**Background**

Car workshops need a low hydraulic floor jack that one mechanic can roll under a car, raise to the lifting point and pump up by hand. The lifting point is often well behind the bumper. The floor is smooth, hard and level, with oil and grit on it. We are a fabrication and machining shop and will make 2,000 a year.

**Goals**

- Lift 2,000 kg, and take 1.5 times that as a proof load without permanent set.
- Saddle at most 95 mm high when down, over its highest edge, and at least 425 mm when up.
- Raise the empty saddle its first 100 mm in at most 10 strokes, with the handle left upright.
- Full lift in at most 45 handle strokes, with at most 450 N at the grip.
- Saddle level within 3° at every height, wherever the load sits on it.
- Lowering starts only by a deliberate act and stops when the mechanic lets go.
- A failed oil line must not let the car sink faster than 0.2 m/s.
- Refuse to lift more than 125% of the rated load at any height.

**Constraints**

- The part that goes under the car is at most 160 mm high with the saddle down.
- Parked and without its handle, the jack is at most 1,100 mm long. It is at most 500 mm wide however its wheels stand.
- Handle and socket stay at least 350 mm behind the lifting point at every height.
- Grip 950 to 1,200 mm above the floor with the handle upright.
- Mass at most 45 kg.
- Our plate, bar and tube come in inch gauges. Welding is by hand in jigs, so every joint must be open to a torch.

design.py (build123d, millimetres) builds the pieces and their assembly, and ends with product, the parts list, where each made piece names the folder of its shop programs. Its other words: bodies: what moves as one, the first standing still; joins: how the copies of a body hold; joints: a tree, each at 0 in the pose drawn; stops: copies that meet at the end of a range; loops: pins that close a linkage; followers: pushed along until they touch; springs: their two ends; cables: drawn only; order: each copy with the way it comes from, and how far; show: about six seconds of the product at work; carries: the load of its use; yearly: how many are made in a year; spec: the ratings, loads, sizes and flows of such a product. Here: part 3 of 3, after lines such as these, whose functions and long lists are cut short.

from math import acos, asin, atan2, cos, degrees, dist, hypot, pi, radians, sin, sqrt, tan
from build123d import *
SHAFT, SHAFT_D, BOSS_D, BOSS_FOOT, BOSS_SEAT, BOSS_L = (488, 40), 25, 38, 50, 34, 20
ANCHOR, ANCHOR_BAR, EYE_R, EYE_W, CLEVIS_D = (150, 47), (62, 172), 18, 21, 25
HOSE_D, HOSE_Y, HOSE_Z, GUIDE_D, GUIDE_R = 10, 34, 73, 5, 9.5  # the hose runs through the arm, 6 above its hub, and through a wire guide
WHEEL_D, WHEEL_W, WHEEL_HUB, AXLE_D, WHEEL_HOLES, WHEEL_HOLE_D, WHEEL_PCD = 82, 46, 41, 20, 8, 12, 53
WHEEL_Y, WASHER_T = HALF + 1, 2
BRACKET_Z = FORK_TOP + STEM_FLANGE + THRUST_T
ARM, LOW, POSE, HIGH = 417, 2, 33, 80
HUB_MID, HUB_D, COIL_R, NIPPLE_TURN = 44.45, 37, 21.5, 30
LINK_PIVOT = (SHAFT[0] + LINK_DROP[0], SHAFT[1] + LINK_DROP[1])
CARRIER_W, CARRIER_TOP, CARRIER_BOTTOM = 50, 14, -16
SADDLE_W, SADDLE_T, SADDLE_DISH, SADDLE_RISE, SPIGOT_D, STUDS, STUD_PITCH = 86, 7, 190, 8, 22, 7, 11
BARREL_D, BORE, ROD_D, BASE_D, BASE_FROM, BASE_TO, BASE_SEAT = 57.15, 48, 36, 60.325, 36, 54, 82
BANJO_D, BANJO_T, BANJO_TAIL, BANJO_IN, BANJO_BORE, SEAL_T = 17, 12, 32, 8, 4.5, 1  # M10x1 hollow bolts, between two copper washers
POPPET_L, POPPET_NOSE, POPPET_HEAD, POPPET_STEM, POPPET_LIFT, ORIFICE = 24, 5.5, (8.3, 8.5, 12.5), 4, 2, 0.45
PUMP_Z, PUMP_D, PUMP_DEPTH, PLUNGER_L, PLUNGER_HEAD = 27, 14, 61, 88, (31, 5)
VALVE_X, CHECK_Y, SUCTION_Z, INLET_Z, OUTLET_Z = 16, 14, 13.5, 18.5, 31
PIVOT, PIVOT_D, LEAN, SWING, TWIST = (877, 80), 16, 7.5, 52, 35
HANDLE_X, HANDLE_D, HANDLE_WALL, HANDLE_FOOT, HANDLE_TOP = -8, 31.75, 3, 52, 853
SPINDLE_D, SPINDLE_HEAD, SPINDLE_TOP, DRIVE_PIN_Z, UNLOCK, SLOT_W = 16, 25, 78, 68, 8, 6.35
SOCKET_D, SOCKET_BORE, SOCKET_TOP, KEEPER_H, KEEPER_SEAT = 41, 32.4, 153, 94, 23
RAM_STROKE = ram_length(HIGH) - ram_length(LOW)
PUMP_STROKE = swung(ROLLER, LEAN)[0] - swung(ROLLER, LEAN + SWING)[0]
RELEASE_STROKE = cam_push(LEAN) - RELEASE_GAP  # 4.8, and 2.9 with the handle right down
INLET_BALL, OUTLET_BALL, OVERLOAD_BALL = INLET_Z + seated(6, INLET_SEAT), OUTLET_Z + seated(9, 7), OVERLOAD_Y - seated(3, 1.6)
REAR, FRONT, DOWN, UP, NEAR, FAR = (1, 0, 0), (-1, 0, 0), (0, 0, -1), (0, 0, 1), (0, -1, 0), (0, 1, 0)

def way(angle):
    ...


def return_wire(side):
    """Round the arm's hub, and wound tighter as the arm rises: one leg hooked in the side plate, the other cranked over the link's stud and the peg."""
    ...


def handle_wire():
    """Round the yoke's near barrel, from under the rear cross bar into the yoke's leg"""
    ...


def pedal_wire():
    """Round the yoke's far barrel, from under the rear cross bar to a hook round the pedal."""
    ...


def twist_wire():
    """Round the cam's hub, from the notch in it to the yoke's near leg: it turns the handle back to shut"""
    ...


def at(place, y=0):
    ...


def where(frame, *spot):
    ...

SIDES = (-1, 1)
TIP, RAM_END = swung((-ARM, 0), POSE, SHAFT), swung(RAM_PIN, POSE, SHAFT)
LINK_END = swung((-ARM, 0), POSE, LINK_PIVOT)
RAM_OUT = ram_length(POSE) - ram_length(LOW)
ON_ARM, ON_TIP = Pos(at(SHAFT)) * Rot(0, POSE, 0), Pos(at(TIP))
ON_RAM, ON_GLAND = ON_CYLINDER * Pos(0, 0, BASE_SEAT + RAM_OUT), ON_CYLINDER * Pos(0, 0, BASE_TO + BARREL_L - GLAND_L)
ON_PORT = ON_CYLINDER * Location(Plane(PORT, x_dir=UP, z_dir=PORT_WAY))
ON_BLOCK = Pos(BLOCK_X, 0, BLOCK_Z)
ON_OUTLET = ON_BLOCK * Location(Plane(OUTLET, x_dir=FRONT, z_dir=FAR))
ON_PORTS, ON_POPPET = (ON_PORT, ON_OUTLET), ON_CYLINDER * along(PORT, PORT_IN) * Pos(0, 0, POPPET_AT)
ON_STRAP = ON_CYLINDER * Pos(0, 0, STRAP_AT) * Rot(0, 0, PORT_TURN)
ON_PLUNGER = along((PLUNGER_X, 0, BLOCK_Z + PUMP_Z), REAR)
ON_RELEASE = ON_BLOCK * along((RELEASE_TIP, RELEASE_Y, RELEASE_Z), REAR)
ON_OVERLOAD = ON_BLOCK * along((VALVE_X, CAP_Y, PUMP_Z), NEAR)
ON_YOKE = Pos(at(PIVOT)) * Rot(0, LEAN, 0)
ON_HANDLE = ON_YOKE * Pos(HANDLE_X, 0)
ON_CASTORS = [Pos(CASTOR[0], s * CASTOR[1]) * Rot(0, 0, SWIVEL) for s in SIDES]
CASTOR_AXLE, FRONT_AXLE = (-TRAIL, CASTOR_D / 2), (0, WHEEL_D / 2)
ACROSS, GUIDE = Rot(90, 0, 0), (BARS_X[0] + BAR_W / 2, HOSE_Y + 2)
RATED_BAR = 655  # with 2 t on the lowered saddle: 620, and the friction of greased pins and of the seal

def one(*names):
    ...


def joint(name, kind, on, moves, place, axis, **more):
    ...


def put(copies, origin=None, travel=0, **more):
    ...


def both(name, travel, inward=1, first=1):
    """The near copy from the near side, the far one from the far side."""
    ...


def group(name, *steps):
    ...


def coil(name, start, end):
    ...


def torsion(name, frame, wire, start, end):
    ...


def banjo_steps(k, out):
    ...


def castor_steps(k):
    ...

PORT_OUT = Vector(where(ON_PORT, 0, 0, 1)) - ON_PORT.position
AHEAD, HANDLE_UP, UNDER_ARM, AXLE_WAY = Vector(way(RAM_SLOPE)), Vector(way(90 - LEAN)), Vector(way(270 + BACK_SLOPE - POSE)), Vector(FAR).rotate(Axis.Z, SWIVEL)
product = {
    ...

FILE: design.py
    "joints": [
        joint("cylinder", "hinge", "frame", "cylinder", at(ANCHOR), FAR),
        joint("ram", "slide", "cylinder", "ram", where(ON_RAM, 0, 0, 0), AHEAD, range=[-RAM_OUT, RAM_STROKE - RAM_OUT], holds_by="load"),
        # Lift, links, level and cylinder follow the ram through the loops: the arm goes from LOW to HIGH.
        joint("lift", "hinge", "frame", "arm", at(SHAFT), FAR),
        joint("links", "hinge", "frame", "links", at(LINK_PIVOT), FAR),
        joint("level", "hinge", "arm", "carrier", at(TIP), FAR),
        joint("saddle", "hinge", "carrier", "saddle", at(TIP), UP),
        joint("pump", "hinge", "frame", "yoke", at(PIVOT), FAR, range=[0, SWING]),
        joint("pedal", "hinge", "yoke", "pedal", at(PIVOT), FAR, range=[0, SWING]),
        joint("twist", "hinge", "yoke", "spindle", where(ON_HANDLE, 0, 0, HANDLE_FOOT - 8), -HANDLE_UP, range=[0, TWIST], after={"unlock": UNLOCK}),
        joint("unlock", "slide", "spindle", "handle", where(ON_HANDLE, 0, 0, KEEPER_H), HANDLE_UP, range=[0, UNLOCK], holds_by="hand"),
        joint("plunger", "slide", "frame", "plunger", where(ON_PLUNGER, 0, 0, 10), FRONT, range=[0, PUMP_STROKE]),
        joint("release pin", "slide", "frame", "release pin", where(ON_RELEASE, 0, 0, 30), FRONT, range=[0, RELEASE_STROKE]),
        joint("release", "slide", "frame", "release ball", where(ON_RELEASE, 0, 0, -3), FRONT, range=[0, RELEASE_STROKE]),
        joint("descent", "slide", "cylinder", "poppet", where(ON_POPPET, 0, 0, 10), PORT_OUT, range=[0, POPPET_LIFT], holds_by="load"),
        # The oil lifts these three against their springs; the ranges are their working lifts, not stops
        joint("inlet", "slide", "frame", "inlet ball", where(ON_BLOCK, VALVE_X, CHECK_Y, INLET_BALL), UP, range=[0, 1.5], holds_by="load"),
        joint("outlet", "slide", "frame", "outlet ball", where(ON_BLOCK, VALVE_X, CHECK_Y, OUTLET_BALL), UP, range=[0, 2], holds_by="load"),
        joint("overload", "slide", "frame", "overload valve", where(ON_OVERLOAD, 0, 0, 0), NEAR, range=[0, 1.5], holds_by="load"),
        *[joint(f"front wheel {k}", "hinge", "frame", f"front wheel {k}", at(FRONT_AXLE, s * (WHEEL_Y + WHEEL_W / 2)), FAR) for k, s in zip((1, 2), SIDES)],
        *[joint(f"castor {k}", "hinge", "frame", f"castor {k}", where(c, 0, 0, BRACKET_Z), UP) for k, c in enumerate(ON_CASTORS, 1)],
        *[joint(f"castor wheel {k}", "hinge", f"castor {k}", f"castor wheel {k}", where(c, at(CASTOR_AXLE)), AXLE_WAY) for k, c in enumerate(ON_CASTORS, 1)],
    ],

    "loops": [{"between": ["ram", "arm"], "at": at(RAM_END), "axis": FAR}, {"between": ["links", "carrier"], "at": at(LINK_END), "axis": FAR}],
    "stops": [{"joint": name, "at": value, "between": one(a, b)} for name, value, a, b in (
        ("ram", -RAM_OUT, "Ram", "Cylinder base"), ("ram", RAM_STROKE - RAM_OUT, "Ram", "Gland"), ("pedal", 0, "Pedal", "Yoke"), ("plunger", PUMP_STROKE, "Plunger", "Valve block"),
        ("descent", 0, "Descent poppet", "Cylinder base"), ("descent", POPPET_LIFT, "Descent poppet", "Banjo bolt"), ("unlock", 0, "Handle tube", "Yoke"), ("unlock", UNLOCK, "Handle tube", "Keeper screw"),
        ("twist", 0, "Handle tube", "Keeper screw"), ("twist", TWIST, "Handle tube", "Keeper screw"))] + [{"joint": "pump", "at": 0, "between": ["Yoke-1", "Cross bar-2"]}],
    "followers": [{"joint": "plunger", "between": one("Plunger", "Roller"), "toward": -1},
                  {"joint": "release pin", "between": one("Release button", "Release cam"), "toward": -1},
                  {"joint": "release", "between": one("Release ball", "Release pin"), "toward": -1}],
    "springs": [coil("Plunger spring", "frame", "plunger"), coil("Release spring", "frame", "release ball"), coil("Overload spring", "overload valve", "frame"),
                coil("Inlet spring", "inlet ball", "outlet ball"), coil("Outlet spring", "outlet ball", "frame"), coil("Descent spring", "cylinder", "poppet"),
                torsion("Near return spring", Pos(at(SHAFT)), return_wire(-1), "frame", "arm"), torsion("Far return spring", Pos(at(SHAFT)), return_wire(1), "frame", "arm"),
                torsion("Handle spring", Pos(at(PIVOT)), handle_wire(), "frame", "yoke"), torsion("Pedal spring", ON_YOKE, pedal_wire(), "frame", "pedal"),
                torsion("Twist spring", ON_HANDLE, twist_wire(), "spindle", "yoke")],
    "cables": [{"d": HOSE_D, "finish": "black rubber", "through": [
        ["frame", where(ON_OUTLET, BANJO_TAIL, 0, SEAL_T + BANJO_T / 2), FRONT], ["frame", (660, 52, 80), FRONT], ["frame", (*GUIDE, HOSE_Z), FRONT], ["frame", (SHAFT[0], HOSE_Y, HOSE_Z), FRONT],
        ["cylinder", where(ON_STRAP, (BARREL_D + HOSE_D) / 2, 0, 0), tuple(-AHEAD)], ["cylinder", where(ON_PORT, BANJO_TAIL, 0, SEAL_T + BANJO_T / 2), tuple(-AHEAD)]]}],
    "order": [
        group("anchor", put("Anchor bar"), put("Anchor lug-1, Anchor lug-2", UP, 50)),
        put("Side plate-2"), put("@anchor", UP, 100), put("Floor plate", UP, 130), put("Cross bar-1, Cross bar-2", UP, 30), put("Hose guide", DOWN, 20), put("Front axle", NEAR, 70),

        put("Side plate-1", NEAR, 70), *both("Boss", 30), *both("Link stud", 20, -1), *both("Castor bracket", 30),
        *both("Front wheel", 60), *both("Wheel washer", 20), *both("Wheel clip", 10), *castor_steps(1), *castor_steps(2),
        group("ram", put("Ram"), put("Guide band", -AHEAD, 30), put("Piston back-up ring", -AHEAD, 20), put("Piston seal", -AHEAD, 20), put("Grease nipple-2", AHEAD, 10)),
        group("gland", put("Gland"), put("Wiper ring", AHEAD, 20), put("Vent filter", AHEAD, 10)),
        group("cylinder", put("Cylinder base"), put("Base back-up ring", AHEAD, 20), put("Base seal", AHEAD, 20), put("Barrel", AHEAD, 40), put("@ram", AHEAD, 130), put("@gland", AHEAD, 170)),
        group("arm", put("Lift arm"), put("Drive lug-1, Drive lug-2", UNDER_ARM, 130), put("Doubler-1, Doubler-2", UNDER_ARM, 60), put("Arm hub", NEAR, 130),
              *both("Spring peg", 20), put("Grease nipple", way(NIPPLE_TURN - POSE), 10), put("@cylinder", way(220), 220), put("Clevis pin-2", FAR, 80),
              *[put(f"Clevis clip-{k}", path=[(0, 8 * s, 0), tuple(UNDER_ARM * 110)]) for k, s in zip((3, 4), SIDES)],
              put("Near return spring", NEAR, 40), put("Far return spring", FAR, 40)),
        *[put(f"Link-{k}", path=[(0, -15 * s, 0), (0, 0, 150)]) for k, s in zip((1, 2), SIDES)],
        put("@arm", path=[(0, 0, 60), (-40, 0, 20), (0, 0, 100)]), put("Main shaft", NEAR, 220), *both("Shaft clip", 10),
        put("Clevis pin-1", path=[(0, -46, 0), (0, 0, 60)]), *[put(f"Clevis clip-{k}", path=[(0, 8 * s, 0), (0, 0, 60)]) for k, s in zip((1, 2), SIDES)],
        group("carrier", put("Carrier"), put("Link sleeve", NEAR, 110)), put("@carrier", way(150), 80), *both("Carrier pin", 50), put("Link pin", NEAR, 135),
        put("Saddle", UP, 50), *[put(name, path=[(0, 0, -25), (-100, 0, 0)]) for name in ("Saddle washer", "Saddle screw")],
        group("plunger", put("Plunger"), put("Plunger back-up ring", FRONT, 15), put("Plunger seal", FRONT, 15), put("Plunger spring", FRONT, 90)),
        group("release pin", put("Release pin"), put("Release seal", FRONT, 30), put("Release nut", REAR, 20), put("Release button", REAR, 20)),
        group("tank cap", put("Tank cap"), put("Tank gasket-2", REAR, 10)),
        group("pump unit", put("Valve block"), *[put(name, UP, 80) for name in ("Inlet ball", "Inlet spring", "Outlet ball", "Outlet spring", "Check seal", "Check plug", "Drain plug")],
              put("Gallery seal", FAR, 20), put("Gallery plug", FAR, 20), *banjo_steps(2, FAR), *[put(name, FRONT, 40) for name in ("Release ball", "Release spring", "Port seal-5", "Release plug")],
              *[put(f"Overload {name}", NEAR, 50) for name in ("ball", "cap", "spring", "screw", "nut")], put("@release pin", REAR, 60), put("@plunger", REAR, 70),
              put("Tank gasket", FRONT, 10), put("Tie sleeve", FRONT, 10), put("Tank tube", FRONT, 110), put("@tank cap", FRONT, 20), put("Tie seal", FRONT, 10), put("Tie bolt", FRONT, 130), put("Filler plug", UP, 15)),
        put("@pump unit", REAR, 300), put(", ".join(f"Block screw-{k}" for k in (1, 2, 3, 4)), DOWN, 30),
        put("Descent poppet", PORT_OUT, 40), put("Descent spring", PORT_OUT, 25), *banjo_steps(1, PORT_OUT), put("Hose strap", in_place="tied"),
        put("Cover", UP, 40), put(", ".join(f"Cover screw-{k}" for k in (1, 2, 3, 4)), UP, 20),
        group("pedal", put("Pedal"), put("Tread", HANDLE_UP, 30), put("Roller pin", NEAR, 40), *both("Roller", 20), *both("Roller clip", 10)),
        group("cam", put("Release cam"), put("Twist spring", HANDLE_UP, 20)), group("spindle", put("Release spindle"), put("Drive pin", NEAR, 30)),
        group("yoke", put("Yoke"), put("@cam", way(180 - LEAN), 70), put("@spindle", HANDLE_UP, 140), put("Cam pin", way(180 - LEAN), 50),
              put("@pedal", REAR, 80), put("Handle spring", NEAR, 45), put("Pedal spring", FAR, 90)),
        put("@yoke", REAR, 120), put("Yoke pin", NEAR, 180), *both("Yoke clip", 10),
        group("handle", put("Handle tube"), put("Handle cap", HANDLE_UP, 20), put("Handle loop", HANDLE_UP, 60), put("Grip", HANDLE_UP, 60)),
        put("@handle", HANDLE_UP, 150), put("Keeper screw", way(180 - LEAN), 20),
    ],
    "show": [*[move for k in (1, 2) for move in ({"move": {"pump": SWING, "ram": k * (RAM_STROKE - RAM_OUT) / 2}, "seconds": 0.9}, {"move": {"pump": 0}, "seconds": 0.5})],
             {"move": {"pump": SWING / 2, "unlock": UNLOCK}, "seconds": 0.4}, {"move": {"twist": TWIST}, "seconds": 0.4}, {"move": {"ram": -RAM_OUT}, "seconds": 1.4},
             {"move": {"twist": 0}, "seconds": 0.3}, {"move": {"pump": 0, "unlock": 0}, "seconds": 0.3},
             {"move": {"pedal": SWING, "ram": 0}, "seconds": 0.8}, {"move": {"pedal": 0}, "seconds": 0.4}],
    "carries": [{"on": ["Saddle-1"], "newtons": 19620}],
    "spec": {
        "size": [None, None, 1067], "grams": 43000,
        "work": [{"drive": "pump", "by": "arm", "out": "plunger", "travel": PUMP_STROKE, "newtons": RATED_BAR / 10 * pi * PUMP_D**2 / 4}],
        "loads": [{"on": "Saddle-1", "newtons": 19620, "way": DOWN, "at": where(ON_TIP, -3 * STUD_PITCH, 0, CARRIER_TOP + SADDLE_RISE + 5)},  # on the front row of studs
                  {"in": "Barrel-1", "bar": RATED_BAR}, {"in": "Tank cap-1", "bar": 0.5}],  # the tank is vented
        "flows": [{"of": "oil", "bar": RATED_BAR, "in": where(ON_BLOCK, 3, CHECK_Y, SUCTION_Z), "out": where(ON_OUTLET, 0, 0, -11),
                   "open": {"inlet": 1.5, "outlet": 2}, "shut": {"inlet": 0, "outlet": 0}}]},
}
